Hello,

We mould plastic goods and assemble electronics, and we sell teaching kits to schools from a catalogue. For next year we want a small two-wheeled robot that pupils program themselves, supplied assembled. We expect to sell 5,000 a year.

It stands on a pupil's desk and is stored by the dozen, so it must stay within 95 mm wide, 85 mm high and 85 mm deep, and weigh no more than 250 g ready to run. It runs indoors on smooth tables and course boards, which classes tilt as a whole by up to 5 degrees. It should reach 0.3 m/s on the level.

Programs must be able to follow a printed line, measure the distance to a wall from 5 cm to 2 m, react to a clap and read a hand control. Pupils should see the electronics from the front.

The supply is 6 V from ordinary round alkaline cells, changed without tools, and one set should last two hours of lessons. There must be a switch that cuts the motors. Pupils will hold the wheels while it drives, and that must do no harm.

It must take the micro-USB leads that schools own, with plug bodies up to 10.6 x 8.5 mm. Parts from brick-type building sets should fit on it. Their pegs are 4.8 mm across, on an 8 mm pitch.

Our moulds carry two side slides at most, and assembly is by hand at benches.

Regards,
Product manager, teaching kits

# The design

**What the desk asks of the drive**

I take 215 g with cells, or 2.1 N, with the centre of mass 10 mm behind the axle and 36 mm up. These are estimates.

- Speed: 0.3 m/s on 38 mm tyres is 0.3 / (π × 0.038) = 2.5 turns a second, or 151 rpm.
- Climbing 5 degrees: the slope takes 2.1 × sin 5° = 0.18 N. The rear support, 33 mm behind the axle, carries about 0.8 N and drags with 0.24 N at a friction of 0.3. That is 0.42 N × 19 mm = 8 mN m, or 4 mN m a wheel.
- A held wheel stalls its motor, so current must be limited for each motor.

**Fitting it into 95 x 85 x 85**

| Choice | Taken | Rejected, and why |
|---|---|---|
| Board | upright, as the front of the frame | flat on top: it is hidden from the front, and the line sensor needs a second board near the floor |
| Motors | standing up behind the board | lying backward: 34 mm ahead of the axle + 52 of motor = 86 mm deep, before the battery box has a place |
| Cells | four AA | AAA: about 0.7 Ah at 0.5 A is 1.4 h; four C cells alone exceed 250 g |
| Gearing | 48:1 | 120:1: 9,600 / 120 = 80 rpm, or 0.16 m/s |
| Third support | two skids on the battery box | ball caster: another piece, and under the box it would lift 92 g of cells |
| Distance sensor | ultrasonic module | small infrared triangulation sensor: falls short of 2 m |

The order from front to back is board, gearmotors, battery box. The chassis leans back 6 degrees about the axle until the skids touch the floor. The floor sensor will sit at the board's lower edge; it isn't in the model yet, nor are the controller, USB socket and motor bridges. The ultrasonic module sits at the upper edge.

**A board that carries the sensors and takes brick pegs**

The board is 65 x 55 x 1.6 mm FR4. Two columns of seven 5 mm holes, 56 mm apart on an 8 mm pitch, take the pegs. The ties use one hole on each side and the motor leads another, which leaves ten. The second hole from the top on each side has a gearbox screw's head behind it, so a peg can go less than 2 mm past the board there. The side notches leave a web of only 0.5 mm beside the nearest holes, so they must get shallower.

The ultrasonic module's back stands 6.0 mm ahead of the board, to let a USB plug pass behind it. A 30 mm slide potentiometer is the hand control, and a MEMS microphone hears the clap.

**48:1 on two axes**

The stages are 9:27 on a crown gear, then 15:30, 15:30 and 9:36, all at module 0.5. Each spur pair has 45 teeth in sum, so all share a centre distance of 11.25 mm. One steel pin and the output shaft carry the whole train but for the motor's pinion.

| Each wheel | Needed | Available |
|---|---|---|
| Speed | 151 rpm | 175 rpm on real cells; 9,600 / 48 = 200 on a full 6 V |
| Torque | 4 mN m | 16 rated at the 0.35 A fuse; 45 for a moment |

On a stiff 6 V a stalled unit could give 78 mN m. At the output gear's 9 mm pitch radius that is 8.7 N, which I use for the teeth; their stress and fatigue are still to be worked out. Nylon runs on acetal in the first three meshes. The last and slowest is acetal on acetal, a pairing that wears faster, so it relies on grease.

The output shaft has a 6.4 mm journal in the outer case and a 3 mm stub in the inner one. The wheel is a push fit on two flats, held by a screw.

**Tying board, drive and box together**

A moulded mount, 14.6 mm wide, sits between the gearboxes. A peg on the axle's line locates each gearbox, and two 2.9 x 25 screws hold it, biting 25 − 18.4 = 6.6 mm into the mount. The mount's flange is screwed to the box, and its two feet bear on the board's back.

Two M2.5 x 35 screws tie box to board through 22.5 mm steel spacers. Each ends in a nylon post on the board's face, with 6.5 mm of thread engaged.

**Four cells and a knife switch**

Two clips reach over each cell and leave 13.2 mm. That holds the smallest cell, 13.5 mm, by only 0.3 mm, so tolerance and creep must be worked out. A cell rolls out on a slant without tools. Conical springs press each cell with 6 N, so each end wall takes 4 × 6 = 24 N. A rib between the middle cells braces the foot wall, which also carries the skids.

The switch is a blade that turns on a cell's rivet. Its tail wedges under a bronze tongue.

**Pieces, at 5,000 robots a year**

That volume pays for moulds and small press tools.

| Piece | Material | Process | What it asks of the shape |
|---|---|---|---|
| Main board | FR4 | etched, routed, reflowed | notches shallow enough to leave a web beside the holes |
| Gearbox cases | ABS | moulded, two plates | draft, no undercuts |
| Pinion, first gear | PA6 | moulded | gates clear of flanks and thrust faces |
| Crown, second, output gear | acetal | moulded | the same; tapered stub |
| Motor strap | TPU | moulded, two slides | a slide forms each leg |
| Wheel | ABS | moulded, two slides | slides form the tyre groove |
| Motor mount | ABS | moulded, one slide | parted in mid-web |
| Battery box | PP | moulded, two slides | windows in the floor under clips and switch stop |
| Cell links | brass | stamped | flat |
| Switch blade | spring steel | stamped | one shallow bend |
| Switch contact | phosphor bronze | stamped | one bent lip |

Bought parts include the 130 motors, ultrasonic module, slider, connectors, O-ring tyres (32 x 3), springs, rivets, fuses, pins and screws.

**Wires and protection**

The robot draws about 0.5 A, and 2.3 A for a moment when both motors reverse. A resettable 1.2 A fuse joins the two middle cells. Each motor's bridge has its own resettable 0.35 A fuse, meant to trip when a wheel is held. It is sure to trip only near twice that, 0.7 A, which is all that two stalled motors draw each, so a lower fuse or a current-limiting bridge is needed.

The battery leads are pinched in a 1.0 mm slit in the box's floor and run forward between the motors to the board. Each motor's leads go from their plugs back through a side hole, under the gearbox and up between two gripping ribs to the motor's tags.

**Bench order and service**

1. Press each pinion on its motor and solder the motor's leads. Fill each gearbox, close it, push in the motor and hook on the strap.
2. Lay the leads between the gearboxes' ribs and screw both gearmotors to the mount. Solder and test the board.
3. Rivet the contacts into the box, with their leads already soldered.
4. Put the tie screws through the box, then screw the drive to it from inside.
5. Add spacers and board, and screw on the posts.
6. Fit wheels and tyres, plug in the leads and the module, and insert the cells.

Cells, module and tyres come off without tools. A gearmotor takes longer: a tie's spacer crosses its outer face, so cells, posts, board, spacers and tie screws come off before its two screws free it.

**Check against the brief**

| Target | Verdict |
|---|---|
| 95 x 85 x 85 mm | met: 84 wide, 77 high, about 70 deep, or 76 with the switch blade open |
| 250 g | met on an estimate of 215 g |
| 0.3 m/s | met on fresh cells: 0.35 m/s unloaded, and 0.348 × (1 − 1.8/45) = 0.33 with 1.8 mN m of skid drag a wheel; missed on worn cells: at 1.1 V each, 200 × 4.4/6 = 147 rpm, so the gearing must be faster; to be tested |
| 5 degree tilt | torque met four times over; tips at atan(10/36) = 15.5 degrees, to be tested |
| Line, distance, clap, hand control | provided, but for the undrawn floor sensor; the module reads from 2 cm to 4 m but points 6 degrees up; its range, line and clap sensing to be tested |
| Electronics seen from the front | not shown until the controller is drawn; the motors' bridges and some guards are meant for the board's back, and the chips are on the ultrasonic module's back, so the buyer must be asked |
| 6 V, cells changed without tools | met |
| Two hours | about 1.5 Ah / 0.5 A = 3 h; to be tested |
| Switch cuts the motors | met; USB can't feed them |
| Held wheel | open until the fuses are sure to trip; to be tested |
| USB plug | open: an 8.5 mm body must overhang the board's edge by 2.5 mm to fit the 6.0 mm gap, so the socket's height must be set; to be tested with the largest plug |
| Brick pegs | partly met: ten holes are free, but two of them take only a short peg until the gearbox screws move; the fit beside the gearboxes and the hold in a 1.6 mm board are to be tested |
| Two slides, hand assembly | met |
| 5,000 a year | suits these tools; not costed |

Weak spots still open:

- The board's lower edge clears the floor by only 0.8 mm, so a step between course boards can catch it. As the polypropylene creeps, I expect about 0.5 mm to remain after a year. The edge must rise, or the buyer name the largest step.
- With no front support, a hard stop tips the robot about 3 degrees onto that edge, and it falls back. It needs a front skid or gentler braking.
- The skids slide, so they drag and wear; their life must be worked out.

design.py (build123d, millimetres) builds the pieces and their assembly, and ends with product, the parts list, where each made piece names the folder of its shop programs. Its other words: bodies: what moves as one, the first standing still; joins: how the copies of a body hold; joints: a tree, each at 0 in the pose drawn; holds_by: the pair that keeps a setting, or hand, or load; stops: copies that meet at the end of a range; couples: gears, screws, belts and cables; rolls: how it runs on the floor; cables: drawn only; order: each copy with the way it comes from, and how far; show: about six seconds of the product at work; along: threaded on before the wire is fixed; bends: pressed aside as the other moves; yearly: how many are made in a year; spec: the ratings, loads, sizes and flows of such a product; drives: what moves each axis. Part 1 of 3:

FILE: design.py
"""Two-wheeled teaching robot: an upright controller board, two 48:1 gearmotors and a box for four AA cells."""

import math

from build123d import *


# ---------------------------------------------------------------- sizes
# The chassis frame: x from the centre line, y back from the board's face, z up from the board's lower edge.
LEAN = 6  # the chassis leans back about the axle, until the battery box's skids meet the floor
AXLE_Y, AXLE_Z = 14.8, 19.7
WHEEL_TURN = 14
DRAFT, FINE_DRAFT, SHUT_OFF = 1, 0.5, 3  # the last where the halves of a mould meet on a slant
RUN, GEAR_PLAY, PILOT_PLAY = 0.2, 0.1, 0.1  # on the diameter: moulded seats, the gears' bearings, locating pegs

# Main board
BOARD_W, BOARD_H, BOARD_T, BOARD_R = 65, 55, 1.6, 1.5
KEY_X, KEY_D, KEY_PITCH, KEY_COUNT = 28, 5, 8, 7  # side holes, on the 8 mm pitch of building bricks
LAND_ZS = (3.5, 11.5, 27.5, 51.5)  # these side holes are plated, with a tinned land for clips
LOBE_D = 3.2
LOBES = [(29.5, 2.5), (29.5, 12.5), (30, 22.5), (30, 32.5), (29.5, 42.5), (29.5, 52.5)]
NOTCH_ZS, NOTCH_LONG, NOTCH_DEEP, NOTCH_BEVEL = (17.5, 37.5), 6, 1.5, 1.1  # the notches leave a web of 0.5 beside the side holes
USB_X, USB_NOTCH_W, USB_NOTCH_DEEP = 20.2, 9, 1
CRYSTAL_AT, CRYSTAL_BASE = (15.2, 41.65), 0.8  # HC-49/SD
MIC_AT, MIC_W, MIC_LONG, MIC_HIGH, MIC_PORT = (22, 19.5), 2.95, 3.76, 1.1, 0.5  # Knowles SPU0410HR5H
PITCH, XH_PITCH = 2.54, 2.5
PIN, PIN_HOLE, PIN_TAIL = 0.64, 1.0, 1.0  # square header pins, clipped behind the board
CONTACT = 0.6  # the spring contacts that grip them
# Rows of plated holes: first hole, step, count, drill
GRID_X, GRID_Z = -19.2, 16.3
HOLES = {
    "battery": ((-21.2, 45.2), (XH_PITCH, 0), 2, PIN_HOLE),
    "sonar": ((-1.5 * PITCH, 45.4), (PITCH, 0), 4, PIN_HOLE),
    "display": ((-11.9, 21), (PITCH, 0), 4, PIN_HOLE),
    "left motor": ((-23.3, 14.7), (0, -XH_PITCH), 2, PIN_HOLE),
    "right motor": ((23.3, 14.7), (0, -XH_PITCH), 2, PIN_HOLE),
    "slider left": ((-18.4, 8.4), (0, -3.4), 2, PIN_HOLE),
    "slider right": ((22, 8.4), (0, -3.4), 2, PIN_HOLE),
    "signal row": ((GRID_X, GRID_Z), (PITCH, 0), 16, PIN_HOLE),
    "supply row": ((GRID_X, GRID_Z - PITCH), (PITCH, 0), 16, PIN_HOLE),
    "ground row": ((GRID_X, GRID_Z - 2 * PITCH), (PITCH, 0), 16, PIN_HOLE),
    "upper bus": ((6.8, 53.6), (PITCH, 0), 4, 0.9),
    "lower bus": ((6.7, 45.6), (PITCH, 0), 4, 0.9),
    "programmer a": ((17.8, 36.5), (PITCH, 0), 3, 0.9),
    "programmer b": ((17.8, 36.5 - PITCH), (PITCH, 0), 3, 0.9),
    "spare motors": ((-24, 39.7), (0, -PITCH), 4, 0.9),
    "spare supply": ((-24, 45.8), (0, -PITCH), 2, 0.9),
    "fine row": ((-2 * PITCH, 43.2), (PITCH / 2, 0), 9, 0.5),
    "test row": ((-4 * PITCH, 24.2), (PITCH, 0), 9, 0.5),
    "edge row": ((-8.7, 1.4), (PITCH, 0), 6, 0.8),
}

# Sockets and plugs
XH_LONG, XH_WIDE, XH_HIGH, XH_WALL, XH_FLOOR = 7.4, 5.8, 7, 0.8, 1.5  # JST XH, two ways
MOTOR_SOCKET_OUT, XH_SLOT_W, XH_SLOT_Z = 0.1, 3.6, 3  # the upright socket stands a little outside its pins
STRIP_W, STRIP_HIGH = 2.5, 8.5  # 2.54 socket strip
SONAR_PIN_Y = 1.8  # the right-angle socket's ways, ahead of the board
PLUG_LONG, PLUG_W = 14, 2.45  # one crimp housing on each motor lead
LOOP_REACH, LOOP_LIFTS = 2.6, {1: (-0.8, 0.2), -1: (1.4, 0.7)}  # how far each lead bows ahead of its plug, and up: right and left, upper and lower
LEAD_D, BATTERY_LEAD_D = 1.4, 1.3  # 24 AWG
LEAD_PINCH = 0.3  # slits this much narrower than a lead take the pull off its solder joint

# Slide potentiometer
SLIDER_X, SLIDER_LONG, SLIDER_Z0, SLIDER_Z1, SLIDER_HIGH = 1.8, 44, 3.2, 6.6, 10.5
SLIDER_TRAVEL, SLIDER_SET, CARRIAGE_W, SLIDER_POST_Z, SLIDER_BRIDGE = 30, 0.5, 8, 9.6, 2.5
KNOB_W, KNOB_T, KNOB_HIGH, SKIRT_W = 5, 2.8, 15.5, 14

# Ultrasonic module
SONAR_W, SONAR_H, SONAR_T, SONAR_Y, SONAR_Z = 45, 20, 1.2, -7.2, 65.9  # the battery plug and a micro-B plug of 10.6 x 8.5 pass behind it
CAN_D, CAN_LONG, CAN_MOUTH, CAN_WALL, CAN_APART = 16, 11, 13, 0.5, 26.5
MESH_PITCH, MESH_WIRE = 0.9, 0.25

# Gearbox, in its own frame: z out along the output shaft, x from that shaft toward the motor
CASE_LONG, CASE_W, CASE_HALF, CASE_WALL, CASE_R = 36.8, 22.4, 9.2, 1.2, 5
CASE_TOP = CASE_LONG - CASE_W / 2
ROOM_HALF, ROOM_R = CASE_HALF - CASE_WALL, CASE_W / 2 - CASE_WALL
NECK_END, NECK_R, NECK_HALF = 37.4, 11.1, 8.6
LUG_X, LUG_LONG, LUG_W, LUG_TOP = 30.6, 2.8, 4.6, 11.6
TAB_LONG, TAB_W, TAB_HALF, TAB_HOLE = 5, 5, 1.3, 2
CROSS_X, CROSS_APART, CROSS_HOLE = 20.6, 17.5, 3.2
SCREW_X, SCREW_Y, SCREW_SEAT, SCREW_BORE, SCREW_D = 22.8, 5.3, 5.6, 3.9, 1.9
PEG_AT, PEG_D, PEG_HIGH = 8.3, 1.6, 2
NUB_D, NUB_HIGH, COLLAR_D, COLLAR_HIGH = 4, 2.3, 9, 0.8
GRIP_RIB_X, GRIP_RIB_LONG, GRIP_RIB_T, GRIP_RIB_HIGH = 15, 6, 1, 3.4  # two ribs pinch the motor's leads
PILOT_D, PILOT_HIGH = 3, 2.5  # on the axle's line, it locates the gearbox in the mount

# Motor mount, between the gearboxes
MOUNT_W, MOUNT_WALL, MOUNT_Z0, MOUNT_Z1, MOUNT_BOSS_D = 14.6, 1.6, 7.8, 53, 6
MOUNT_FLANGE_W, MOUNT_FOOT_LONG = 14, 5.4  # the flange lies on the battery box, two feet on the board's back
MOUNT_SCREW_ZS, MOUNT_SCREW_D, MOUNT_SCREW_LONG = (27, 49), 2.6, 8
MOUNT_FILLET = 0.8
MOUNT_PEG_X, MOUNT_PEG_D = 4.8, 2.4  # a peg beside each screw locates the mount in the box's floor
CROSS_SCREW_D, CROSS_SCREW_LONG = 2.9, 25  # tapping screws through each gearbox, their length
DRIVE_X = MOUNT_W / 2 + CASE_HALF

# Gear train, 3 x 2 x 2 x 4 = 48 to 1
MODULE, PRESSURE, BACKLASH = 0.5, 20, 0.09
PINION_TEETH, CROWN_TEETH, SMALL_TEETH, LARGE_TEETH, LAST_TEETH, OUTPUT_TEETH = 9, 27, 15, 30, 9, 36
PINION_SHIFT, LAST_SHIFT = 0.3, 0.3
GEAR_APART = MODULE * (SMALL_TEETH + LARGE_TEETH) / 2
GEAR_PIN_D, GEAR_PIN_LONG, GEAR_PIN_Z, GEAR_PIN_PLAY = 1.5, 18, -7.8, 0.05
END_PLAY, CROWN_LIFT = 0.15, 0.05  # at each thrust face; the crown's own sets the depth of its mesh
CROWN_Z, CROWN_ROOT, CROWN_RADII = -4.3, -3.05, (6.3, 6.75, 7.7)
FIRST_Z, FIRST_FACE = -1.2, 2.4
SECOND_Z, SECOND_FACE = 3.5, 1.5
WEB_R, THRUST_D = 5.7, 4
OUTPUT_Z, OUTPUT_FACE = 5.5, 2.1
STUB_D, STUB_END, JOURNAL_D = 3, -4.5, 6.4
SHAFT_D, SHAFT_FLATS, SHAFT_SHOULDER, SHAFT_END = 5.4, 3.7, 10.3, 17.5
SHAFT_GRIP = 0.05  # the wheel's socket is this much smaller than the shaft
PINION_X, PINION_LONG, PINION_BORE = 17, 4.5, 1.95  # pressed on the motor's knurl; it passes through the seat of the motor's nose

# 130 motor, its shaft along z from the can's face
MOTOR_X, MOTOR_D, MOTOR_FLATS, MOTOR_CAN, MOTOR_CAP, MOTOR_SKIN = 25.4, 20, 15, 20, 5, 0.6
MOTOR_NOSE_D, MOTOR_NOSE, MOTOR_BOSS_D, MOTOR_BOSS = 6, 1.6, 10, 1.6
MOTOR_SHAFT_D, MOTOR_SHAFT_OUT, MOTOR_SHAFT_LONG = 2, 9, 36.8
KNURL_D, KNURL_RIDGES, MOTOR_PLAY = 2.2, 10, 0.3
ARMATURE_D, ARMATURE_Z, ARMATURE_LONG, COMMUTATOR_D = 13, -14.5, 9, 3.6
MOTOR_TAG_X, MOTOR_TAG_Z, MOTOR_TAG_OUT = 5.2, -22, 10

# Motor strap
STRAP_T, STRAP_W, STRAP_BEND, STRAP_RING = 1.2, 7, 4, 15
STRAP_END_W, STRAP_END_LONG, STRAP_BAR, STRAP_WINDOW = 10, 9.2, 1.5, 5.4
STRAP_STRETCH = 0.4  # it is moulded this much short, and pulls the motor onto its seat

# Wheel, z outward from the rim's inner face
WHEEL_X, RIM_D, RIM_BORE, RIM_W, WEB_T = 33.5, 34.4, 29.8, 4, 1.2
TYRE_D, TYRE_CORD, TYRE_STRETCH = 38, 3, 0.3  # O-ring 32 x 3; the groove stretches its radius by 0.3
HUB_D, HUB_IN, HUB_NOSE_D, HUB_OUT = 8, 6.2, 6.6, 6
SOCKET_DEEP = DRIVE_X + SHAFT_END - WHEEL_X + HUB_IN  # the screw draws the socket's floor onto the shaft's end
RIB_T, STUD_D, STUD_HOLE, STUD_TOP, STUD_RADII = 1.1, 3.9, 1.6, 6.2, (5, 10)
WEB_FILLET = 0.5
HUB_SCREW_D, HUB_SCREW_LONG = 2, 10

# Battery box, in its own frame: y down from its top, z back from its floor
BOX_Y, BOX_W, BOX_LONG, BOX_DEEP, BOX_FLOOR, BOX_WALL, BOX_END = 27.1, 64, 60.5, 15.7, 1.4, 1.2, 2
BOX_SIDE, BOX_CORNER, BOX_BROW, BOX_ROUND = 10.3, 7.7, 0.2, 0.6
SKID_W, SKID_BACK, SKID_R, SKID_NOSE = 8, 22, 3, 2.3  # two tongues of the foot wall slide on the floor
GRIP_LONG, GRIP_SIDE = 18, 7.2  # finger cut in each side wall
CELL_PITCH, CELL_D, CELL_LONG, CELL_Z = 15.6, 14.3, 50.3, 8.6  # IEC LR6 (AA)
CELL_BAY = 14.75  # clears the largest cell, 14.5
CELL_SLANT = 18  # degrees, the way out between barb and wall
CELL_XS = [(k - 1.5) * CELL_PITCH for k in range(4)]
CLIP_PITCH, CLIP_LONG, CLIP_T, CLIP_ROOT, CLIP_WAIST, CLIP_KNEE = 11.5, 10, 0.8, 1.8, 7.2, 11  # two clips snap over each cell
CLIP_FOOT, CLIP_BARB, CLIP_BARB_Z, CLIP_WINDOW = 0.25, 2.5, 13.7, 3.1  # barb and wall leave 13.2, and the smallest cell is 13.7
RIB_CLEAR, RIB_ROOT = 3.7, 2  # the rib between the middle cells stops short of the mount's screws, and braces the foot wall against the cells' springs
PAD_Y, PAD_D, RECESS_D, FOOT_RECESS_D = 3.7, 10.4, 8.2, 6
RIVET_D, RIVET_HEAD_D, RIVET_HEAD, RIVET_STAR_D, RIVET_WEB, STRIP_T = 2, 4, 0.7, 4.2, 1.2, 0.3
WAVE_D, WAVE_HOLE, WAVE_T, WAVE_FREE, WAVE_FITTED = 6.4, 2.2, 0.3, 0.7, 0.5  # under the plus contacts' heads, 55 N each; one is the switch's friction spring
RIVET_GRIP = RIVET_WEB + STRIP_T + WAVE_FITTED
EYE_D, EYE_HOLE, TAG_LONG, TAG_W, TAG_TURN = 6.4, 2.1, 9, 2.6, 30  # the tag's end stands free between two pads
FUSE_W, FUSE_LONG, FUSE_T = 4.6, 9, 1.1  # the strap fuse in the middle of the string of cells
SPRING_EYE_D, SPRING_BASE_D, SPRING_TIP_D, SPRING_WIRE, SPRING_TURNS, SPRING_FREE = 2.6, 6.4, 4.6, 0.5, 2, 6  # mean diameters; 6 N on the cell
SPRING_FITTED = BOX_LONG - BOX_END - PAD_Y - 2 * STRIP_T - WAVE_FITTED - RIVET_HEAD - CELL_LONG
BLADE_LONG, BLADE_W, BLADE_SET = 17.6, 4.5, 10
BLADE_KNEE, BLADE_DROOP, BLADE_BEND_R = 3.8, 6, 2  # the lever is bent down beside its eye
BLADE_TAIL, BLADE_TAIL_W, BLADE_TAIL_R, BLADE_TAIL_TURN, BLADE_SWING = 6, 3, 0.8, 222, 90
LEAF_T, LEAF_X, LEAF_Z, LEAF_SLANT = 0.25, 14.7, 12.6, 32  # the contact presses the knife with 1.5 N
LEAF_EYE, LEAF_W, LEAF_TAG, LEAF_TAG_W, LEAF_FORK = 4.8, 2.6, 5.1, 2.2, 4
LEAF_TONGUE, LEAF_LIP, LEAF_LIP_TURN, FENCE_T, FENCE_Y = 9.4, 1.6, 25, 0.85, 4.7
BLADE_NOTCH_Y = 4.9  # the side wall's notch for the blade ends here
STOP_X, STOP_Z, STOP_LONG = 17.5, 12.4, 2.9  # the open blade's stop
LEAF_Y = PAD_Y  # contact and blade lie on one face, so the knife lifts the tongue by its own thickness
RELIEF_W, RELIEF_Z = 3, 9.5  # free room behind the contact's solder tag
LEAD_SLOT_W, LEAD_HOLE_D, LEAD_SLOT_Y = 9, 3, 5
SKID_Y = BOX_Y + SKID_BACK - AXLE_Y
SKID_Z = AXLE_Z - (TYRE_D / 2 - SKID_R) / math.cos(math.radians(LEAN)) + SKID_Y * math.tan(math.radians(LEAN))
BOX_FOOT = BOX_LONG - SKID_BACK * math.tan(math.radians(FINE_DRAFT))
BOX_Z = SKID_Z - SKID_R + BOX_FOOT

# The two ties: a steel screw from the battery box to each post, through washer, spacer, washer, bush and board
POST_Z, POST_D, POST_LONG = 35.5, 6, 10
TIE_THREAD, TIE_PITCH, TIE_SCREW_LONG = 2.5, 0.45, 35  # M2.5
WASHER_D, WASHER_HOLE, WASHER_T = 6, 2.7, 0.5  # ISO 7089
BUSH_D, BUSH_T = 7.6, 1.5
TIE_D, TIE_BORE, TIE_LONG, TIE_BREAK, TIE_BOSS_D = 4, 2.7, 22.5, 0.1, 7
TIE_BOSS = BOX_Y - TIE_LONG - BOARD_T - BUSH_T - 2 * WASHER_T

LOW = (Align.CENTER, Align.CENTER, Align.MIN)
HIGH = (Align.CENTER, Align.CENTER, Align.MAX)
CORNER = (Align.MIN, Align.MIN, Align.MIN)


def tan(degrees):
    return math.tan(math.radians(degrees))


def polar(radius, angle):
    return radius * math.cos(angle), radius * math.sin(angle)


def row(name):
    """The centres of one row of the board's holes."""
    (x, z), (dx, dz), count, _ = HOLES[name]
    return [(x + k * dx, z + k * dz) for k in range(count)]


def middle(name):
    first, last = row(name)[0], row(name)[-1]
    return (first[0] + last[0]) / 2, (first[1] + last[1]) / 2


def key_holes():
    return [(side * KEY_X, BOARD_H / 2 + (k - KEY_COUNT // 2) * KEY_PITCH) for side in (-1, 1) for k in range(KEY_COUNT)]


# ---------------------------------------------------------------- main board and what stands on it
def board_outline():
    with BuildSketch() as outline:
        RectangleRounded(BOARD_W, BOARD_H, BOARD_R, align=(Align.CENTER, Align.MIN))
        with Locations(*[(side * BOARD_W / 2, z) for side in (-1, 1) for z in NOTCH_ZS]):
            a, b, c = NOTCH_DEEP, NOTCH_LONG / 2, NOTCH_BEVEL
            Polygon((-a, c - b), (c - a, -b), (a - c, -b), (a, c - b), (a, b - c), (a - c, b), (c - a, b), (-a, b - c), align=None, mode=Mode.SUBTRACT)
        with Locations((USB_X, BOARD_H)):
            RectangleRounded(USB_NOTCH_W, 2 * USB_NOTCH_DEEP, 0.5, mode=Mode.SUBTRACT)
        with Locations(*key_holes()):
            Circle(KEY_D / 2, mode=Mode.SUBTRACT)
        with Locations(*[(side * x, z) for side in (-1, 1) for x, z in LOBES]):
            Circle(LOBE_D / 2, mode=Mode.SUBTRACT)
    return outline.sketch


def make_main_board():
    with BuildPart() as board:
        with BuildSketch():
            add(board_outline())
            for name, (_, _, _, drill) in HOLES.items():
                with Locations(*row(name)):
                    Circle(drill / 2, mode=Mode.SUBTRACT)
        extrude(amount=BOARD_T)
    return board.part


def make_motor_socket():
    """JST B2B-XH-A; its slotted side faces +x."""
    with BuildPart() as socket:
        with Locations((MOTOR_SOCKET_OUT, 0)):
            Box(XH_WIDE, XH_LONG, XH_HIGH, align=LOW)
            with Locations((0, 0, XH_FLOOR)):
                Box(XH_WIDE - 2 * XH_WALL, XH_LONG - 2 * XH_WALL, XH_HIGH, align=LOW, mode=Mode.SUBTRACT)
            with Locations((XH_WIDE / 2, 0, XH_SLOT_Z)):
                Box(2 * XH_WALL, XH_SLOT_W, XH_HIGH, align=LOW, mode=Mode.SUBTRACT)
        chamfer(socket.edges().group_by(Axis.Z)[-1], 0.15)
        with Locations((0, 0, -BOARD_T - PIN_TAIL)), GridLocations(0, XH_PITCH, 1, 2):
            Box(PIN, PIN, BOARD_T + PIN_TAIL + XH_HIGH - 1, align=LOW)
    return socket.part


def make_motor_plug():
    """Single-way crimp housing; the latch's window faces +x."""
    with BuildPart() as plug:
        Box(PLUG_W, PLUG_W, PLUG_LONG, align=LOW)
        chamfer(plug.edges().filter_by(Axis.Z), 0.15)
        Box(CONTACT, CONTACT, 6, align=LOW, mode=Mode.SUBTRACT)
        with Locations((0, 0, PLUG_LONG)):
            Box(1.8, 1.8, 4, align=HIGH, mode=Mode.SUBTRACT)
        with Locations((PLUG_W / 2, 0, 7.5)):
            Box(0.6, 1.5, 2.5, mode=Mode.SUBTRACT)
    return plug.part


BATTERY_MOUTH = BOARD_H - 0.3 - middle("battery")[1]
BATTERY_PLUG_LONG = 7.5


def make_battery_socket():
    """JST S2B-XH-A, its mouth toward +y."""
    with BuildPart() as socket:
        with Locations((0, BATTERY_MOUTH - XH_HIGH / 2, 0)):
            Box(XH_LONG, XH_HIGH, XH_WIDE, align=LOW)
        with Locations((0, BATTERY_MOUTH - XH_HIGH / 2 + XH_FLOOR, XH_WALL)):
            Box(XH_LONG - 2 * XH_WALL, XH_HIGH, XH_WIDE - 2 * XH_WALL, align=LOW, mode=Mode.SUBTRACT)
        with Locations((0, BATTERY_MOUTH, XH_WIDE)):
            Box(1.4, 7, 2 * XH_WALL, mode=Mode.SUBTRACT)
        with Locations((0, BATTERY_MOUTH - 3.5, XH_WIDE)):
            Box(3.4, 1, 2 * XH_WALL, mode=Mode.SUBTRACT)
        for x in (-XH_LONG / 2, XH_LONG / 2 - XH_WALL):  # side braces
            with BuildSketch(Plane.YZ.offset(x)):
                back = BATTERY_MOUTH - XH_HIGH
                Polygon((-1.6, 0), (back, 0), (back, XH_WIDE), (-1.6, 2.5), align=None)
            extrude(amount=XH_WALL)
        with GridLocations(XH_PITCH, 0, 2, 1):
            with Locations((0, 0, -BOARD_T - PIN_TAIL)):
                Box(PIN, PIN, BOARD_T + PIN_TAIL + XH_WIDE / 2, align=LOW)
            with Locations((0, -PIN / 2, XH_WIDE / 2)):
                Box(PIN, BATTERY_MOUTH - 1, PIN, align=(Align.CENTER, Align.MIN, Align.CENTER))
    return socket.part


def make_battery_plug():
    """JST XHP-2."""
    with BuildPart() as plug:
        Box(5.7, 4.1, BATTERY_PLUG_LONG, align=LOW)
        with Locations((0, 0, BATTERY_PLUG_LONG)):  # flange for the fingers
            Box(7.3, 4.1, 0.8, align=HIGH)
        with Locations((0, -XH_WIDE / 2 + XH_WALL, XH_HIGH - XH_FLOOR)):  # key rib
            Box(1.2, 1.4, 3.2, align=HIGH)
        with GridLocations(XH_PITCH, 0, 2, 1):
            Box(CONTACT, CONTACT, 4.4, align=LOW, mode=Mode.SUBTRACT)
        with Locations((0, 0, BATTERY_PLUG_LONG)), GridLocations(XH_PITCH, 0, 2, 1):
            Box(1.8, 2.4, 1, align=HIGH, mode=Mode.SUBTRACT)
    return plug.part


def make_display_socket():
    with BuildPart() as socket:
        Box(4 * PITCH + 0.4, STRIP_W, STRIP_HIGH, align=LOW)
        with GridLocations(PITCH, 0, 4, 1):
            Box(PIN, PIN, BOARD_T + PIN_TAIL, align=HIGH)
        with Locations((0, 0, STRIP_HIGH)), GridLocations(PITCH, 0, 4, 1):
            Box(1, 1, 6, align=HIGH, mode=Mode.SUBTRACT)
        mouths = socket.edges().group_by(Axis.Z)[-1].filter_by(lambda e: e.length < 1.5)
        chamfer(mouths, 0.3)
    return socket.part


SONAR_MOUTH = BOARD_H - middle("sonar")[1]


def make_sonar_socket():
    """Right-angle socket strip, its mouths toward +y."""
    with BuildPart() as socket:
        with Locations((0, SONAR_MOUTH - STRIP_HIGH / 2, 0)):
            Box(4 * PITCH + 0.6, STRIP_HIGH, SONAR_PIN_Y + STRIP_W / 2, align=LOW)
        with Locations((0, SONAR_MOUTH, SONAR_PIN_Y)), GridLocations(PITCH, 0, 4, 1):
            Box(CONTACT, 13, CONTACT, mode=Mode.SUBTRACT)
        with Locations((0, SONAR_MOUTH - STRIP_HIGH, SONAR_PIN_Y)), GridLocations(PITCH, 0, 4, 1):
            Box(PIN, 3, 0.4, mode=Mode.SUBTRACT)
    return socket.part


def make_socket_leg():
    """One bent tail of the right-angle socket."""
    with BuildPart() as leg:
        with Locations((0, 0, -BOARD_T - PIN_TAIL)):
            Box(PIN, 0.4, BOARD_T + PIN_TAIL + SONAR_PIN_Y, align=LOW)
        with Locations((0, -0.2, SONAR_PIN_Y)):
            Box(PIN, SONAR_MOUTH - STRIP_HIGH + 1.7, 0.4, align=(Align.CENTER, Align.MIN, Align.CENTER))
        fillet(leg.edges().filter_by(Axis.X).group_by(Axis.Z)[-1].sort_by(Axis.Y)[0], 0.35)
    return leg.part


def make_header_body():
    with BuildPart() as body:
        with BuildSketch():
            Rectangle(2 * PITCH - 0.8, 3 * PITCH - 0.8)
            with GridLocations(0, PITCH, 1, 3):
                RectangleRounded(2 * PITCH, PITCH - 0.1, 0.4)
            with GridLocations(PITCH, PITCH, 2, 3):
                Rectangle(PIN, PIN, mode=Mode.SUBTRACT)
        extrude(amount=STRIP_W)
    return body.part


def make_header_pin():
    with BuildPart() as pin:
        with Locations((0, 0, -BOARD_T - PIN_TAIL)):
            Box(PIN, PIN, BOARD_T + PIN_TAIL + STRIP_HIGH, align=LOW)
        chamfer(pin.edges().group_by(Axis.Z)[-1], 0.18)
    return pin.part


def make_crystal_base():
    with BuildPart() as base:
        with BuildSketch() as outline:
            Rectangle(11.6, 4.7)
            chamfer(outline.vertices().group_by(Axis.X)[0], 0.5)
        extrude(amount=CRYSTAL_BASE)
    return base.part


def make_microphone():
    """Analogue MEMS microphone: a gilded lid on its carrier, the sound port facing forward."""
    with BuildPart() as microphone:
        Box(MIC_W, MIC_LONG, 0.25, align=LOW)
        with BuildSketch():
            RectangleRounded(MIC_W - 0.3, MIC_LONG - 0.3, 0.35)
        extrude(amount=MIC_HIGH)
        fillet(microphone.edges().group_by(Axis.Z)[-1], 0.2)
        with Locations((0, MIC_LONG / 5, MIC_HIGH)):
            Cylinder(MIC_PORT / 2, 0.7, align=HIGH, mode=Mode.SUBTRACT)
    return microphone.part


def make_slider_body():
    """Open slide potentiometer: the track faces up, between two end posts."""
    post = (SLIDER_LONG - SLIDER_TRAVEL - CARRIAGE_W) / 2
    with BuildPart() as body:
        with Locations((-SLIDER_LONG / 2, SLIDER_Z0, 0)):
            Box(SLIDER_LONG, SLIDER_Z1 - SLIDER_Z0, SLIDER_HIGH, align=CORNER)
        with Locations((0, SLIDER_Z0, 0)):  # the carriage passes behind the track
            Box(SLIDER_LONG - 2 * post, SLIDER_Z1 - SLIDER_Z0, SLIDER_BRIDGE, align=(Align.CENTER, Align.MIN, Align.MIN), mode=Mode.SUBTRACT)
        with Locations((0, SLIDER_Z1, 5)):  # the carbon track and the collector lie in a shallow bed
            Box(SLIDER_LONG - 2 * post, 0.6, 7, mode=Mode.SUBTRACT)
        with Locations((0, SLIDER_Z1 - 0.3, 5)):
            Box(SLIDER_LONG - 2 * post, 0.3, 0.8)
        for side in (-1, 1):
            with BuildSketch(Plane.YZ.offset(side * (SLIDER_LONG - post) / 2)):
                Polygon((SLIDER_Z1, 0), (SLIDER_POST_Z, 0), (SLIDER_POST_Z, 3), (SLIDER_Z1 + 0.7, 4), (SLIDER_Z1 + 0.7, SLIDER_HIGH), (SLIDER_Z1, SLIDER_HIGH), align=None)
            extrude(amount=post / 2, both=True)
        with Locations(*[(x - SLIDER_X, z) for x, z in row("slider left") + row("slider right")]):
            Box(PIN, PIN, BOARD_T + PIN_TAIL, align=HIGH)
    return body.part


def make_slider_terminal():
    """The plated strap that clamps each end of the track."""
    with BuildPart() as terminal:
        with BuildSketch(Plane.YZ):
            with BuildLine():
                Polyline((SLIDER_POST_Z - 0.6, 0), (SLIDER_POST_Z - 0.6, 2.5), (SLIDER_Z1 + 0.6, 4.5), (SLIDER_Z1 + 0.6, 9.6), (SLIDER_Z1 - 1.6, 9.6), (SLIDER_Z1 - 1.6, 8.4), (SLIDER_Z1 - 0.3, 8.4), (SLIDER_Z1 - 0.3, 4), (SLIDER_POST_Z - 1.6, 2), (SLIDER_POST_Z - 1.6, 0), close=True)
            make_face()
        extrude(amount=0.2, both=True)
    return terminal.part


def make_slider_knob():
    gap, wall = 0.1, 0.9
    with BuildPart() as knob:
        with Locations((-CARRIAGE_W / 2, SLIDER_Z0 - gap - wall, SLIDER_HIGH + gap)):
            Box(CARRIAGE_W, SLIDER_Z1 - SLIDER_Z0 + wall + 0.5, wall, align=CORNER)
        with Locations((-SKIRT_W / 2, SLIDER_Z0 - gap - 1.4, 6.5)):
            Box(SKIRT_W, 1.4, SLIDER_HIGH + gap + wall - 6.5, align=CORNER)
        with Locations((0, (SLIDER_Z0 + SLIDER_Z1) / 2 - 0.4, SLIDER_HIGH + gap)):
            Box(KNOB_W, KNOB_T, KNOB_HIGH - SLIDER_HIGH - gap, align=LOW)
        chamfer(knob.edges().group_by(Axis.Z)[-1], 0.2)
        back = SLIDER_BRIDGE - gap - wall
        with Locations((-CARRIAGE_W / 2, SLIDER_Z0 - gap - wall, back)):  # the carriage wraps round the track
            Box(CARRIAGE_W, wall, SLIDER_HIGH - back, align=CORNER)
            Box(CARRIAGE_W, SLIDER_Z1 - SLIDER_Z0 + wall + 0.5, wall, align=CORNER)
        with Locations(*[(0, SLIDER_Z1 + 0.4, z + wall / 2) for z in (back, SLIDER_HIGH + gap)]):  # the wiper's stakes
            Box(2, 1.2, wall)
    return knob.part


def make_slider_wiper():
    """Bronze frame with two spring fingers that press on the track."""
    with BuildPart() as wiper:
        with BuildSketch(Plane.XZ.offset(-SLIDER_Z1 - 0.4)):
            with Locations((0, 6.1)):
                Rectangle(CARRIAGE_W, 10.4)
            with Locations((0, SLIDER_HIGH + 0.6), (0, SLIDER_BRIDGE - 0.55)):
                Rectangle(2, 1, mode=Mode.SUBTRACT)
            Polygon((-2.6, 2.8), (-0.6, 2.8), (-1.6, 9.4), (-2.6, 9.4), align=None, mode=Mode.SUBTRACT)
            Polygon((0.6, 2.8), (2.6, 2.8), (2.6, 9.4), (1.6, 9.4), align=None, mode=Mode.SUBTRACT)
            Polygon((0, 5), (0.6, 9.4), (-0.6, 9.4), align=None, mode=Mode.SUBTRACT)
        extrude(amount=-0.2)
        with Locations((0, SLIDER_Z1 + 0.4, 3.2), (3.3, SLIDER_Z1 + 0.4, 7), (-3.3, SLIDER_Z1 + 0.4, 7)):
            Box(0.8, 0.7, 1.2, align=(Align.CENTER, Align.MAX, Align.CENTER))
    return wiper.part


# ---------------------------------------------------------------- ultrasonic module, z forward from its face
SONAR_PIN_UP = 1.7 - SONAR_H / 2


def make_sonar_board():
    with BuildPart() as board:
        with BuildSketch():
            Rectangle(SONAR_W, SONAR_H)
            with GridLocations(SONAR_W - 3.2, SONAR_H - 3, 2, 2):
                Circle(1, mode=Mode.SUBTRACT)
            with Locations((0, SONAR_PIN_UP)), GridLocations(PITCH, 0, 4, 1):
                Rectangle(PIN, PIN, mode=Mode.SUBTRACT)
        extrude(amount=-SONAR_T)
    return board.part


def make_sonar_can():
    with BuildPart() as can:
        Cylinder(CAN_D / 2, CAN_LONG, align=LOW)
        fillet(can.edges().sort_by(Axis.Z)[-1], 0.6)
        with Locations((0, 0, CAN_WALL)):
            Cylinder(CAN_D / 2 - CAN_WALL, CAN_LONG - 2 * CAN_WALL, align=LOW, mode=Mode.SUBTRACT)
            Cylinder(CAN_MOUTH / 2, CAN_LONG, align=LOW, mode=Mode.SUBTRACT)
    return can.part


def make_sonar_mesh():
    """Black liner with the mesh across its mouth."""
    radius, top, wires = CAN_MOUTH / 2 + 0.1, CAN_LONG - CAN_WALL, 14
    with BuildPart() as mesh:
        with Locations((0, 0, CAN_WALL)):
            Cylinder(CAN_D / 2 - CAN_WALL, top - CAN_WALL, align=LOW)
        with Locations((0, 0, 3)):
            Cylinder(radius, top, align=LOW, mode=Mode.SUBTRACT)
        with BuildSketch(Plane.XY.offset(top)):
            with GridLocations(MESH_PITCH, 0, wires, 1):
                Rectangle(MESH_WIRE, CAN_D)
            with GridLocations(0, MESH_PITCH, 1, wires):
                Rectangle(CAN_D, MESH_WIRE)
            Circle(radius + 0.4, mode=Mode.INTERSECT)
        extrude(amount=-MESH_WIRE)
    return mesh.part


def make_sonar_cone():
    """Piezo disc with its resonator cone."""
    with BuildPart() as cone:
        with BuildSketch(Plane.XZ):
            Polygon((0, 3), (4.5, 3), (4.5, 6), (1, 6), (1, 6.6), (4, 8.2), (4, 8.6), (0, 7), align=None)
        revolve()
    return cone.part


def make_crystal_can():
    """HC-49/S, on the sonar and on the main board."""
    with BuildPart() as crystal:
        with BuildSketch():
            SlotOverall(10.2, 3.8)
        extrude(amount=3.5)
        fillet(crystal.edges().group_by(Axis.Z)[-1], 0.5)
        with BuildSketch():
            SlotOverall(11, 4.6)
        extrude(amount=0.6)
    return crystal.part


def make_sonar_chip():
    """SO-14 package on the module's back."""
    with BuildPart() as chip:
        Box(3.9, 8.7, 1.5, align=HIGH)
        with GridLocations(0, PITCH / 2, 1, 7):
            Box(6, 0.4, 0.5, align=HIGH)
    return chip.part


def make_sonar_pin():
    """One pin of the right-angle header, with its solder fillet."""
    back = SONAR_Y + SONAR_PIN_Y
    with BuildPart() as pin:
        with Locations((0, 0, back - PIN / 2)):
            Box(PIN, PIN, 1.2 - back + PIN / 2, align=LOW)
        with Locations((0, 0, back)):
            Box(PIN, 7.5, PIN, align=(Align.CENTER, Align.MAX, Align.CENTER))
        Cone(0.9, 0.5, 0.8, align=LOW)
    return pin.part


def make_sonar_strip():
    with BuildPart() as strip:
        Box(4 * PITCH, STRIP_W, STRIP_W, align=HIGH)
        with GridLocations(PITCH, 0, 4, 1):
            Box(PIN, PIN, STRIP_W, align=HIGH, mode=Mode.SUBTRACT)
    return strip.part


# ---------------------------------------------------------------- gearbox
def motor_section(diameter, flats):
    with BuildSketch() as section:
        Circle(diameter / 2)
        Rectangle(diameter + 1, flats, mode=Mode.INTERSECT)
    return section.sketch


def drafted(diameter, length, align=LOW, mode=Mode.SUBTRACT):
    """A moulded hole or pin, of this diameter at half its length. From z = 0 it narrows upward (LOW) or downward (HIGH)."""
    radii = [(diameter + side * length * tan(FINE_DRAFT)) / 2 for side in (1, -1)]
    return Cone(*(radii if align == LOW else radii[::-1]), length, align=align, mode=mode)


def stub_diameter(z):
    """The output gear's stub narrows toward its end."""
    return STUB_D - 2 * (OUTPUT_Z - z) * tan(FINE_DRAFT)


def case_half():
    """What both halves share: shell, gear room, motor neck, strap lug and end tab, above the parting z = 0."""
    bulkhead = MOTOR_X - 1.4
    with BuildPart() as neck:
        with BuildSketch(Plane.YZ.offset(CASE_TOP - 1)):
            add(motor_section(2 * NECK_R, 2 * NECK_HALF))
        extrude(amount=NECK_END - CASE_TOP + 1)
        split(bisect_by=Plane.XY)
        split(bisect_by=Plane((NECK_END, 0, 0), z_dir=(-1, 0, -tan(DRAFT))))
    with BuildPart() as pocket:
        with BuildSketch(Plane.YZ.offset(MOTOR_X - 1)):
            add(motor_section(MOTOR_D + MOTOR_PLAY, MOTOR_FLATS + MOTOR_PLAY))
        extrude(amount=NECK_END)
        split(bisect_by=Plane((MOTOR_X, 0, MOTOR_FLATS / 2), z_dir=(1, 0, -tan(FINE_DRAFT))))
    with BuildPart() as half:
        with BuildSketch() as outline:
            with Locations((CASE_TOP - CASE_LONG / 2, 0)):
                Rectangle(CASE_LONG, CASE_W)
            fillet(outline.vertices().group_by(Axis.X)[0], CASE_R)
            fillet(outline.vertices().group_by(Axis.X)[-1], 0.7)
        extrude(amount=CASE_HALF, taper=DRAFT)
        fillet(half.edges().group_by(Axis.Z)[-1], 0.3)
        add(neck)
        with BuildSketch(Plane.XY.offset(NECK_HALF)):
            with Locations((LUG_X + LUG_LONG / 2, 0)):
                RectangleRounded(LUG_LONG, LUG_W, 0.4)
        extrude(amount=LUG_TOP - NECK_HALF)
        chamfer(half.edges().group_by(Axis.Z)[-1], 0.3)
        with BuildSketch():
            with Locations((-CASE_W / 2 - TAB_LONG / 2 + 0.5, 0)):
                RectangleRounded(TAB_LONG + 1, TAB_W, 0.8)
            with Locations((-CASE_W / 2 - TAB_LONG / 2, 0)):
                Circle(TAB_HOLE / 2, mode=Mode.SUBTRACT)
        extrude(amount=TAB_HALF)
        with BuildSketch():  # gear room
            with BuildLine():
                side = [(0, ROOM_R), (17.4, ROOM_R), (17.8, 7), (20.6, 2.3), (bulkhead, 2.3)]
                Polyline(*[(x, -y) for x, y in side], *reversed(side))
                ThreePointArc((0, ROOM_R), (-ROOM_R, 0), (0, -ROOM_R))
            make_face()
        extrude(amount=ROOM_HALF, taper=DRAFT, mode=Mode.SUBTRACT)
        fillet(half.edges().filter_by_position(Axis.Z, ROOM_HALF - 0.01, ROOM_HALF + 0.01).filter_by_position(Axis.X, -CASE_W, PINION_X), 0.3)
        with BuildSketch(Plane.YZ.offset(PINION_X)):  # room for the pinion
            Circle(3.5)
        extrude(amount=bulkhead - PINION_X - 0.3, mode=Mode.SUBTRACT)
        with BuildSketch(Plane.YZ.offset(PINION_X)):  # seat of the motor's nose
            Circle((MOTOR_NOSE_D + RUN) / 2)
        extrude(amount=MOTOR_X - PINION_X + 1, mode=Mode.SUBTRACT)
        add(pocket, mode=Mode.SUBTRACT)
        with Locations((CROSS_X, 0)), GridLocations(0, CROSS_APART, 1, 2):
            drafted(CROSS_HOLE, CASE_HALF)
    return half.part


def make_outer_case():
    with BuildPart() as case:
        add(case_half())
        with Locations((0, 0, CASE_HALF)):
            Cylinder(COLLAR_D / 2, COLLAR_HIGH, align=LOW)
            with Locations((GEAR_APART, 0)):
                Cylinder(NUB_D / 2, NUB_HIGH, align=LOW)
        with Locations((0, 0, ROOM_HALF)):
            add(bore(JOURNAL_D + GEAR_PLAY, CASE_HALF), mode=Mode.SUBTRACT)
            with Locations((GEAR_APART, 0)):
                add(bore(GEAR_PIN_D + GEAR_PIN_PLAY, GEAR_PIN_Z + GEAR_PIN_LONG + 2 * END_PLAY - ROOM_HALF), mode=Mode.SUBTRACT)
        with Locations((SCREW_X, 0)), GridLocations(0, 2 * SCREW_Y, 1, 2):
            drafted(SCREW_D + 0.2, SCREW_SEAT)
            with Locations((0, 0, SCREW_SEAT)):
                Cone(SCREW_BORE / 2 - 0.05, SCREW_BORE / 2 + 0.02, CASE_HALF - SCREW_SEAT + 0.1, align=LOW, mode=Mode.SUBTRACT)
        with Locations((-PEG_AT, 0)), GridLocations(0, 2 * PEG_AT, 1, 2):
            Cylinder(PEG_D / 2 + 0.05, PEG_HIGH + 0.4, align=LOW, mode=Mode.SUBTRACT)
    return case.part


def make_inner_case():
    with BuildPart() as case:
        add(case_half())
        for x, diameter, top in ((0, STUB_D + 2, END_PLAY - FIRST_Z), (GEAR_APART, THRUST_D, CROWN_LIFT - CROWN_Z)):  # thrust bosses
            with Locations((x, 0, top)):
                Cone(diameter / 2, diameter / 2 + (ROOM_HALF - top) * tan(DRAFT), ROOM_HALF - top, align=LOW)
        drafted(stub_diameter(-ROOM_HALF / 2) + GEAR_PLAY, ROOM_HALF)
        with Locations((0, 0, END_PLAY - FIRST_Z)):
            Cone(STUB_D / 2 + 0.4, STUB_D / 2 - 0.1, 0.5, align=LOW, mode=Mode.SUBTRACT)
        with Locations((GEAR_APART, 0, CROWN_LIFT - CROWN_Z)):
            add(bore(GEAR_PIN_D + GEAR_PIN_PLAY, CROWN_Z - CROWN_LIFT - GEAR_PIN_Z), mode=Mode.SUBTRACT)
        with Locations((SCREW_X, 0)), GridLocations(0, 2 * SCREW_Y, 1, 2):
            drafted(0.8 * SCREW_D, ROOM_HALF + 0.1)
        with Locations((-PEG_AT, 0)), GridLocations(0, 2 * PEG_AT, 1, 2):
            Cylinder(PEG_D / 2, PEG_HIGH, align=HIGH)
        with Locations((0, 0, CASE_HALF)):
            Cylinder(PILOT_D / 2, PILOT_HIGH, align=LOW)
        chamfer(case.edges().group_by(Axis.Z)[0] + case.edges().group_by(Axis.Z)[-1], 0.3)
        with BuildSketch(Plane.XY.offset(CASE_HALF)):
            with Locations((GRIP_RIB_X, 0)), GridLocations(0, LEAD_D - LEAD_PINCH + GRIP_RIB_T, 1, 2):
                RectangleRounded(GRIP_RIB_LONG, GRIP_RIB_T, 0.3)
        extrude(amount=GRIP_RIB_HIGH, taper=FINE_DRAFT)
        fillet(case.edges().group_by(Axis.Z)[-1], 0.25)
    return case.part


def tooth_angle(teeth, shift, radius):
    """Half the angle that an involute tooth spans at this radius."""
    involute = lambda a: math.tan(a) - a
    pitch, pressure = MODULE * teeth / 2, math.radians(PRESSURE)
    thick = MODULE * (math.pi / 2 + 2 * shift * math.tan(pressure)) - BACKLASH / 2
    return thick / (2 * pitch) + involute(pressure) - involute(math.acos(min(pitch * math.cos(pressure) / radius, 1)))


def spur(teeth, shift=0.0, turn=0.0):
    """Spur gear with a tooth on +x, or `turn` pitches on from there."""
    pitch = MODULE * teeth / 2
    root, tip = pitch - MODULE * (1.25 - shift), pitch + MODULE * (1 + shift)
    start = max(pitch * math.cos(math.radians(PRESSURE)), root - 0.1)
    with BuildSketch() as tooth:
        with BuildLine():
            flank = [polar(r, tooth_angle(teeth, shift, r)) for r in (start, (start + tip) / 2, tip)]
            other = [(x, -y) for x, y in flank]
            ThreePointArc(*flank)
            ThreePointArc(*other)
            Line(flank[-1], other[-1])
            Polyline(flank[0], (0, 0), other[0])
        make_face()
    with BuildSketch() as gear:
        Circle(root)
        with PolarLocations(0, teeth, turn * 360 / teeth):
            add(tooth.sketch)
    return gear.sketch


def make_pinion():
    with BuildPart() as pinion:
        with BuildSketch():
            add(spur(PINION_TEETH, PINION_SHIFT))
            Circle(PINION_BORE / 2, mode=Mode.SUBTRACT)
        extrude(amount=PINION_LONG)
        Cone(PINION_BORE / 2 + 0.3, PINION_BORE / 2, 0.3, align=LOW, mode=Mode.SUBTRACT)
    return pinion.part


def crown_tooth_section(radius):
    """The rack tooth that rolls on the pinion at this radius of the crown."""
    meshing = max(radius, MODULE * CROWN_TEETH / 2)
    rolling = meshing * PINION_TEETH / CROWN_TEETH
    slope = math.tan(math.acos(MODULE * PINION_TEETH / 2 * math.cos(math.radians(PRESSURE)) / rolling))
    half = math.pi * radius / CROWN_TEETH - rolling * tooth_angle(PINION_TEETH, PINION_SHIFT, rolling) - BACKLASH / 3 - 0.05 * (meshing - radius)
    foot, top = CROWN_ROOT - 0.1, -MODULE * (PINION_TEETH / 2 + PINION_SHIFT - 0.9)
    return [(side * (half - (z + rolling) * slope), z - CROWN_Z) for side, z in ((-1, foot), (1, foot), (1, top), (-1, top))]


def bore(diameter, length):
    """A running bore with a lead-in at its lower end."""
    with BuildPart() as hole:
        Cylinder(diameter / 2, length, align=LOW)
        Cone(diameter / 2 + 0.3, diameter / 2, 0.3, align=LOW)
    return hole.part


def make_crown_gear():
    length = SECOND_Z - END_PLAY - CROWN_Z
    with BuildPart() as tooth:
        for radius in CROWN_RADII:
            with BuildSketch(Plane.YZ.offset(radius)):
                Polygon(*crown_tooth_section(radius), align=None)
        loft(ruled=True)
    with BuildPart() as gear:
        Cylinder(CROWN_RADII[-1] + 0.1, CROWN_ROOT - CROWN_Z, align=LOW)
        with PolarLocations(0, CROWN_TEETH, 180 / CROWN_TEETH):
            add(tooth.part)
        with BuildSketch():
            add(spur(SMALL_TEETH))
        extrude(amount=FIRST_Z + FIRST_FACE + 0.6 - CROWN_Z)
        Cylinder(THRUST_D / 2, length, align=LOW)  # only this hub bears on the second gear
        add(bore(GEAR_PIN_D + GEAR_PLAY, length), mode=Mode.SUBTRACT)
    return gear.part


def make_first_gear():
    length = OUTPUT_Z - END_PLAY - FIRST_Z
    with BuildPart() as gear:
        with BuildSketch():
            add(spur(LARGE_TEETH))
        extrude(amount=FIRST_FACE)
        with Locations((0, 0, FIRST_FACE)):  # web
            Cylinder(WEB_R, FIRST_FACE / 3, align=HIGH, mode=Mode.SUBTRACT)
        with BuildSketch():
            add(spur(SMALL_TEETH))
        extrude(amount=length)
        with Locations((0, 0, length)):
            drafted(stub_diameter(FIRST_Z + length / 2) + GEAR_PLAY, length, HIGH)
        Cone(STUB_D / 2 + 0.4, STUB_D / 2 - 0.1, 0.5, align=LOW, mode=Mode.SUBTRACT)
    return gear.part


def make_second_gear():
    length = ROOM_HALF - END_PLAY - SECOND_Z
    with BuildPart() as gear:
        with BuildSketch():
            add(spur(LARGE_TEETH, turn=0.5))
        extrude(amount=SECOND_FACE)
        with Locations((0, 0, SECOND_FACE)):  # web
            Cylinder(WEB_R, SECOND_FACE / 3, align=HIGH, mode=Mode.SUBTRACT)
        with BuildSketch():
            add(spur(LAST_TEETH, LAST_SHIFT))
        extrude(amount=length)
        add(bore(GEAR_PIN_D + GEAR_PLAY, length), mode=Mode.SUBTRACT)
    return gear.part


def make_output_gear():
    with BuildPart() as gear:
        with BuildSketch(Plane.XY.offset(OUTPUT_Z)):
            add(spur(OUTPUT_TEETH, -LAST_SHIFT))
        extrude(amount=OUTPUT_FACE)
        with Locations((0, 0, OUTPUT_Z + OUTPUT_FACE)):  # web
            Cylinder(7, OUTPUT_FACE / 3, align=HIGH, mode=Mode.SUBTRACT)
        with Locations((0, 0, OUTPUT_Z)):
            drafted(stub_diameter((OUTPUT_Z + STUB_END) / 2), OUTPUT_Z - STUB_END, HIGH, Mode.ADD)
            Cylinder(JOURNAL_D / 2 + 1, ROOM_HALF - END_PLAY - OUTPUT_Z, align=LOW)  # thrust collar
            Cylinder(JOURNAL_D / 2, SHAFT_SHOULDER - OUTPUT_Z, align=LOW)
        with BuildSketch(Plane.XY.offset(SHAFT_SHOULDER)):
            add(motor_section(SHAFT_D, SHAFT_FLATS))
        extrude(amount=SHAFT_END - SHAFT_SHOULDER, taper=FINE_DRAFT)
        chamfer(gear.edges().group_by(Axis.Z)[-1] + gear.edges().group_by(Axis.Z)[0], 0.3)
        with Locations((0, 0, SHAFT_END)):
            drafted(0.8 * HUB_SCREW_D, SHAFT_END - ROOM_HALF + 1, HIGH)
    return gear.part


STRAP_LONG = MOTOR_X + MOTOR_CAN + MOTOR_CAP - LUG_X + STRAP_BAR - STRAP_STRETCH


def make_strap():
    """z = 0 is the end cap's top; the legs hang down and hook under the lugs."""
    with BuildPart() as strap:
        with BuildSketch(Plane.XZ) as section:
            with Locations((0, STRAP_T)):
                Rectangle(2 * (NECK_HALF + STRAP_T), STRAP_LONG + STRAP_T, align=(Align.CENTER, Align.MAX))
            fillet(section.vertices().group_by(Axis.Y)[-1], STRAP_BEND + STRAP_T)
            with Locations((0, -STRAP_LONG)):
                RectangleRounded(2 * NECK_HALF, 2 * STRAP_LONG, STRAP_BEND, mode=Mode.SUBTRACT)
        extrude(amount=STRAP_RING, both=True)
        with BuildSketch(Plane.XY.offset(-STRAP_LONG)) as plan:
            Rectangle(3 * NECK_HALF, STRAP_W)
            Circle(STRAP_RING / 2)
            fillet(plan.vertices().filter_by_position(Axis.X, -STRAP_RING / 2, STRAP_RING / 2).filter_by_position(Axis.Y, -STRAP_W, STRAP_W), 1.5)
            Circle(MOTOR_BOSS_D / 2 + 0.1, mode=Mode.SUBTRACT)
        extrude(amount=STRAP_LONG + 2 * STRAP_T, mode=Mode.INTERSECT)
        for side in (-1, 1):
            with BuildSketch(Plane.YZ.offset(side * (NECK_HALF + STRAP_T / 2))):
                with Locations((0, STRAP_END_LONG / 2 - STRAP_LONG)):
                    RectangleRounded(STRAP_END_W, STRAP_END_LONG, 0.6)
            extrude(amount=STRAP_T / 2, both=True)
        with Locations((0, 0, STRAP_BAR - STRAP_LONG)):
            Box(3 * NECK_HALF, LUG_W + 0.4, STRAP_WINDOW, align=LOW, mode=Mode.SUBTRACT)
    return strap.part

def make_motor_mount():
    """Its x and y are the chassis frame's y and z. A gearbox is screwed to each end of its bosses, and its flange to the battery box."""
    front, cross = AXLE_Y - CASE_W / 2, AXLE_Z + CROSS_X
    seats = [(AXLE_Y + side * CROSS_APART / 2, cross) for side in (-1, 1)]
    on_flange = [Plane((BOX_Y, z, 0), x_dir=(0, 0, 1), z_dir=(1, 0, 0)) for z in MOUNT_SCREW_ZS]
    with BuildPart() as boss:
        drafted(MOUNT_BOSS_D, MOUNT_W / 2, mode=Mode.ADD)
        drafted(MOUNT_BOSS_D + 2 * MOUNT_FILLET + 0.2, MOUNT_WALL / 2, mode=Mode.ADD)
        fillet(boss.edges().filter_by(GeomType.CIRCLE).group_by(Axis.Z)[1].sort_by(SortBy.RADIUS)[0], MOUNT_FILLET)
    with BuildPart() as half:
        with BuildSketch():  # web
            Polygon((front, MOUNT_Z0), (BOX_Y, MOUNT_Z0), (BOX_Y, MOUNT_Z1), (AXLE_Y, MOUNT_Z1), (front, cross), align=None)
        extrude(amount=MOUNT_WALL / 2, taper=FINE_DRAFT)
        with BuildSketch():  # flange and feet
            with Locations((BOX_Y, MOUNT_Z0)):
                Rectangle(2 * MOUNT_WALL, MOUNT_Z1 - MOUNT_Z0, align=(Align.CENTER, Align.MIN))
            with Locations((BOARD_T, MOUNT_Z0 + MOUNT_WALL / 2), (BOARD_T, cross)):
                Rectangle(MOUNT_FOOT_LONG, MOUNT_WALL, align=(Align.MIN, Align.CENTER))
        extrude(amount=MOUNT_FLANGE_W / 2, taper=FINE_DRAFT)
        on_web = half.edges().filter_by_position(Axis.Z, MOUNT_WALL / 2 - 0.01, MOUNT_WALL / 2 + 0.01)
        flange_root = on_web.filter_by(Axis.Y).sort_by(Axis.X)[-1]
        foot_root = on_web.filter_by_position(Axis.Y, MOUNT_Z0 + 0.1, AXLE_Z).filter_by(lambda e: e.length < MOUNT_FOOT_LONG)
        fillet([flange_root, *foot_root], MOUNT_FILLET)
        with Locations((AXLE_Y, AXLE_Z), *seats):
            add(boss.part)
        split(bisect_by=Plane.YZ.offset(BOX_Y), keep=Keep.BOTTOM)
        for places, diameter in (([(AXLE_Y, AXLE_Z)], PILOT_D + PILOT_PLAY), (seats, 0.8 * CROSS_SCREW_D)):
            with Locations(*places), Locations((0, 0, MOUNT_W / 2)):
                drafted(diameter, MOUNT_W / 2, HIGH)
                Cone(diameter / 2, diameter / 2 + 0.4, 0.4, align=HIGH, mode=Mode.SUBTRACT)
    with BuildPart() as mount:
        add(half)
        mirror(about=Plane.XY)
        with Locations(*on_flange):
            Cylinder(MOUNT_SCREW_D + 0.1, MOUNT_SCREW_LONG + 1, align=HIGH)
        fillet(mount.edges(Select.NEW).filter_by_position(Axis.X, AXLE_Y, BOX_Y - MOUNT_WALL / 2), MOUNT_FILLET)
        with Locations(*on_flange):
            drafted(0.8 * MOUNT_SCREW_D, MOUNT_SCREW_LONG - 0.4, HIGH)
            Cone(0.4 * MOUNT_SCREW_D, 0.4 * MOUNT_SCREW_D + 0.4, 0.4, align=HIGH, mode=Mode.SUBTRACT)
            with Locations((MOUNT_PEG_X, 0)):
                Cylinder(MOUNT_PEG_D / 2, BOX_FLOOR - 0.1, align=LOW)
        chamfer(mount.edges().filter_by(GeomType.CIRCLE).group_by(Axis.X)[-1], 0.3)
    return mount.part


# ---------------------------------------------------------------- 130 motor
def make_motor_can():
    with BuildPart() as can:
        with BuildSketch():
            add(motor_section(MOTOR_D, MOTOR_FLATS))
        extrude(amount=-MOTOR_CAN)
        fillet(can.edges().group_by(Axis.Z)[-1], 0.5)
        with BuildSketch(Plane.XY.offset(-MOTOR_SKIN)):
            add(motor_section(MOTOR_D - 2 * MOTOR_SKIN, MOTOR_FLATS - 2 * MOTOR_SKIN))
        extrude(amount=-MOTOR_CAN, mode=Mode.SUBTRACT)
        with Locations((0, 0, 1.6 - MOTOR_CAN)), GridLocations(8.6, MOTOR_FLATS, 2, 2):  # dimples on the flats, which seat the end cap
            Cylinder(0.7, MOTOR_SKIN, rotation=(90, 0, 0), mode=Mode.SUBTRACT)
        Cylinder(MOTOR_NOSE_D / 2, MOTOR_NOSE, align=LOW)
        with Locations((0, 0, MOTOR_NOSE)):
            Cylinder(MOTOR_NOSE_D / 2 - MOTOR_SKIN, 3, align=HIGH, mode=Mode.SUBTRACT)
    return can.part


def make_motor_bush():
    with BuildPart() as bush:
        with BuildSketch(Plane.XY.offset(-MOTOR_SKIN)):
            Circle(MOTOR_NOSE_D / 2 - MOTOR_SKIN)
            Circle(MOTOR_SHAFT_D / 2 + 0.02, mode=Mode.SUBTRACT)
        extrude(amount=MOTOR_SKIN + MOTOR_NOSE)
    return bush.part


def make_motor_magnet():
    with BuildPart() as magnet:
        with BuildSketch(Plane.XY.offset(ARMATURE_Z - 1.5)):
            Circle(MOTOR_D / 2 - MOTOR_SKIN)
            Circle(ARMATURE_D / 2 + 0.4, mode=Mode.SUBTRACT)
            with Locations((3, 0)):
                Rectangle(MOTOR_D, MOTOR_FLATS - 3, align=(Align.MIN, Align.CENTER), mode=Mode.INTERSECT)
        extrude(amount=ARMATURE_LONG + 3)
    return magnet.part


def make_motor_cap():
    end = -MOTOR_CAN - MOTOR_CAP
    with BuildPart() as cap:
        with BuildSketch(Plane.XY.offset(-MOTOR_CAN)):
            add(motor_section(MOTOR_D, MOTOR_FLATS))
        extrude(amount=-MOTOR_CAP)
        with BuildSketch(Plane.YZ):  # shoulders under the strap
            with Locations((0, end)):
                RectangleRounded(MOTOR_FLATS + 2, 4 * MOTOR_CAP, STRAP_BEND, align=(Align.CENTER, Align.MIN))
        extrude(amount=MOTOR_D, both=True, mode=Mode.INTERSECT)
        with Locations((0, 0, end)):
            Cylinder(MOTOR_BOSS_D / 2, MOTOR_BOSS, align=HIGH)
            with GridLocations(MOTOR_D, 0, 2, 1):  # notches for the can's tabs
                Box(2.6, 5, 2 * MOTOR_CAP - 4.4, mode=Mode.SUBTRACT)
        with BuildSketch(Plane.XY.offset(end - MOTOR_BOSS)):  # the boss is cored between four ribs
            Circle(MOTOR_BOSS_D / 2 - 0.9)
            Circle(MOTOR_SHAFT_D, mode=Mode.SUBTRACT)
            with PolarLocations(0, 2, 0, 180):
                Rectangle(MOTOR_BOSS_D, 1, mode=Mode.SUBTRACT)
        extrude(amount=1, mode=Mode.SUBTRACT)
        with Locations((0, 0, -MOTOR_CAN)):
            Box(13, 10, MOTOR_CAP - 1.2, align=HIGH, mode=Mode.SUBTRACT)
            Cylinder(MOTOR_SHAFT_D / 2 + 0.02, 2 * MOTOR_CAP, align=HIGH, mode=Mode.SUBTRACT)
        with Locations((0, -MOTOR_FLATS / 2, MOTOR_TAG_Z)), GridLocations(2 * MOTOR_TAG_X, 0, 2, 1):
            Box(0.3, MOTOR_FLATS, 1.8, mode=Mode.SUBTRACT)
    return cap.part


def make_motor_brush():
    """Solder tag and brush in one strip."""
    with BuildPart() as brush:
        with BuildSketch():
            x, r = MOTOR_TAG_X, COMMUTATOR_D / 2
            Polygon((x - 0.15, -MOTOR_TAG_OUT), (x + 0.15, -MOTOR_TAG_OUT), (x + 0.15, -3.7), (r + 0.2, -1), (r + 0.2, 2), (r, 2), (r, -1.1), (x - 0.15, -3.8), align=None)
        extrude(amount=0.9, both=True)
    return brush.part


def make_motor_rotor():
    """Shaft with its three-pole core, and a straight knurl for the pinion."""
    with BuildPart() as rotor:
        with Locations((0, 0, MOTOR_SHAFT_OUT)):
            Cylinder(MOTOR_SHAFT_D / 2, MOTOR_SHAFT_LONG, align=HIGH)
        chamfer(rotor.edges().filter_by(GeomType.CIRCLE), 0.2)
        with BuildSketch(Plane.XY.offset(MOTOR_X - PINION_X - PINION_LONG + 0.5)):
            with PolarLocations(KNURL_D / 2 - 0.25, KNURL_RIDGES):
                RegularPolygon(0.25, 4)
        extrude(amount=PINION_LONG - 1)
        with BuildSketch(Plane.XY.offset(ARMATURE_Z)):
            Circle(ARMATURE_D / 2)
            Circle(ARMATURE_D / 2 - 1, mode=Mode.SUBTRACT)
            with PolarLocations(ARMATURE_D / 2, 3, 60):
                Rectangle(3, 1.8, mode=Mode.SUBTRACT)
            Circle(2)
            with PolarLocations(3, 3):
                Rectangle(6, 1.8)
        extrude(amount=ARMATURE_LONG)
        with Locations((0, 0, ARMATURE_Z + ARMATURE_LONG)):  # spacer up to the bush
            Cylinder(1.5, -ARMATURE_Z - ARMATURE_LONG - MOTOR_SKIN - 0.1, align=LOW)
    return rotor.part


def make_motor_winding():
    with BuildPart() as winding:
        with BuildSketch(Plane.YZ.offset(2.05)):
            with Locations((0, ARMATURE_Z + ARMATURE_LONG / 2)):
                RectangleRounded(5.2, ARMATURE_LONG + 3.6, 2.2)
                Rectangle(1.8, ARMATURE_LONG, mode=Mode.SUBTRACT)
        extrude(amount=2.7)
    return winding.part


def make_motor_commutator():
    with BuildPart() as commutator:
        with BuildSketch(Plane.XY.offset(ARMATURE_Z - 2.5)):
            Circle(COMMUTATOR_D / 2)
            Circle(MOTOR_SHAFT_D / 2, mode=Mode.SUBTRACT)
            with PolarLocations(COMMUTATOR_D / 2, 3):
                Rectangle(0.6, 0.25, mode=Mode.SUBTRACT)
        extrude(amount=-6.7)
    return commutator.part


# ---------------------------------------------------------------- wheel
TYRE_MID = (TYRE_D - TYRE_CORD) / 2
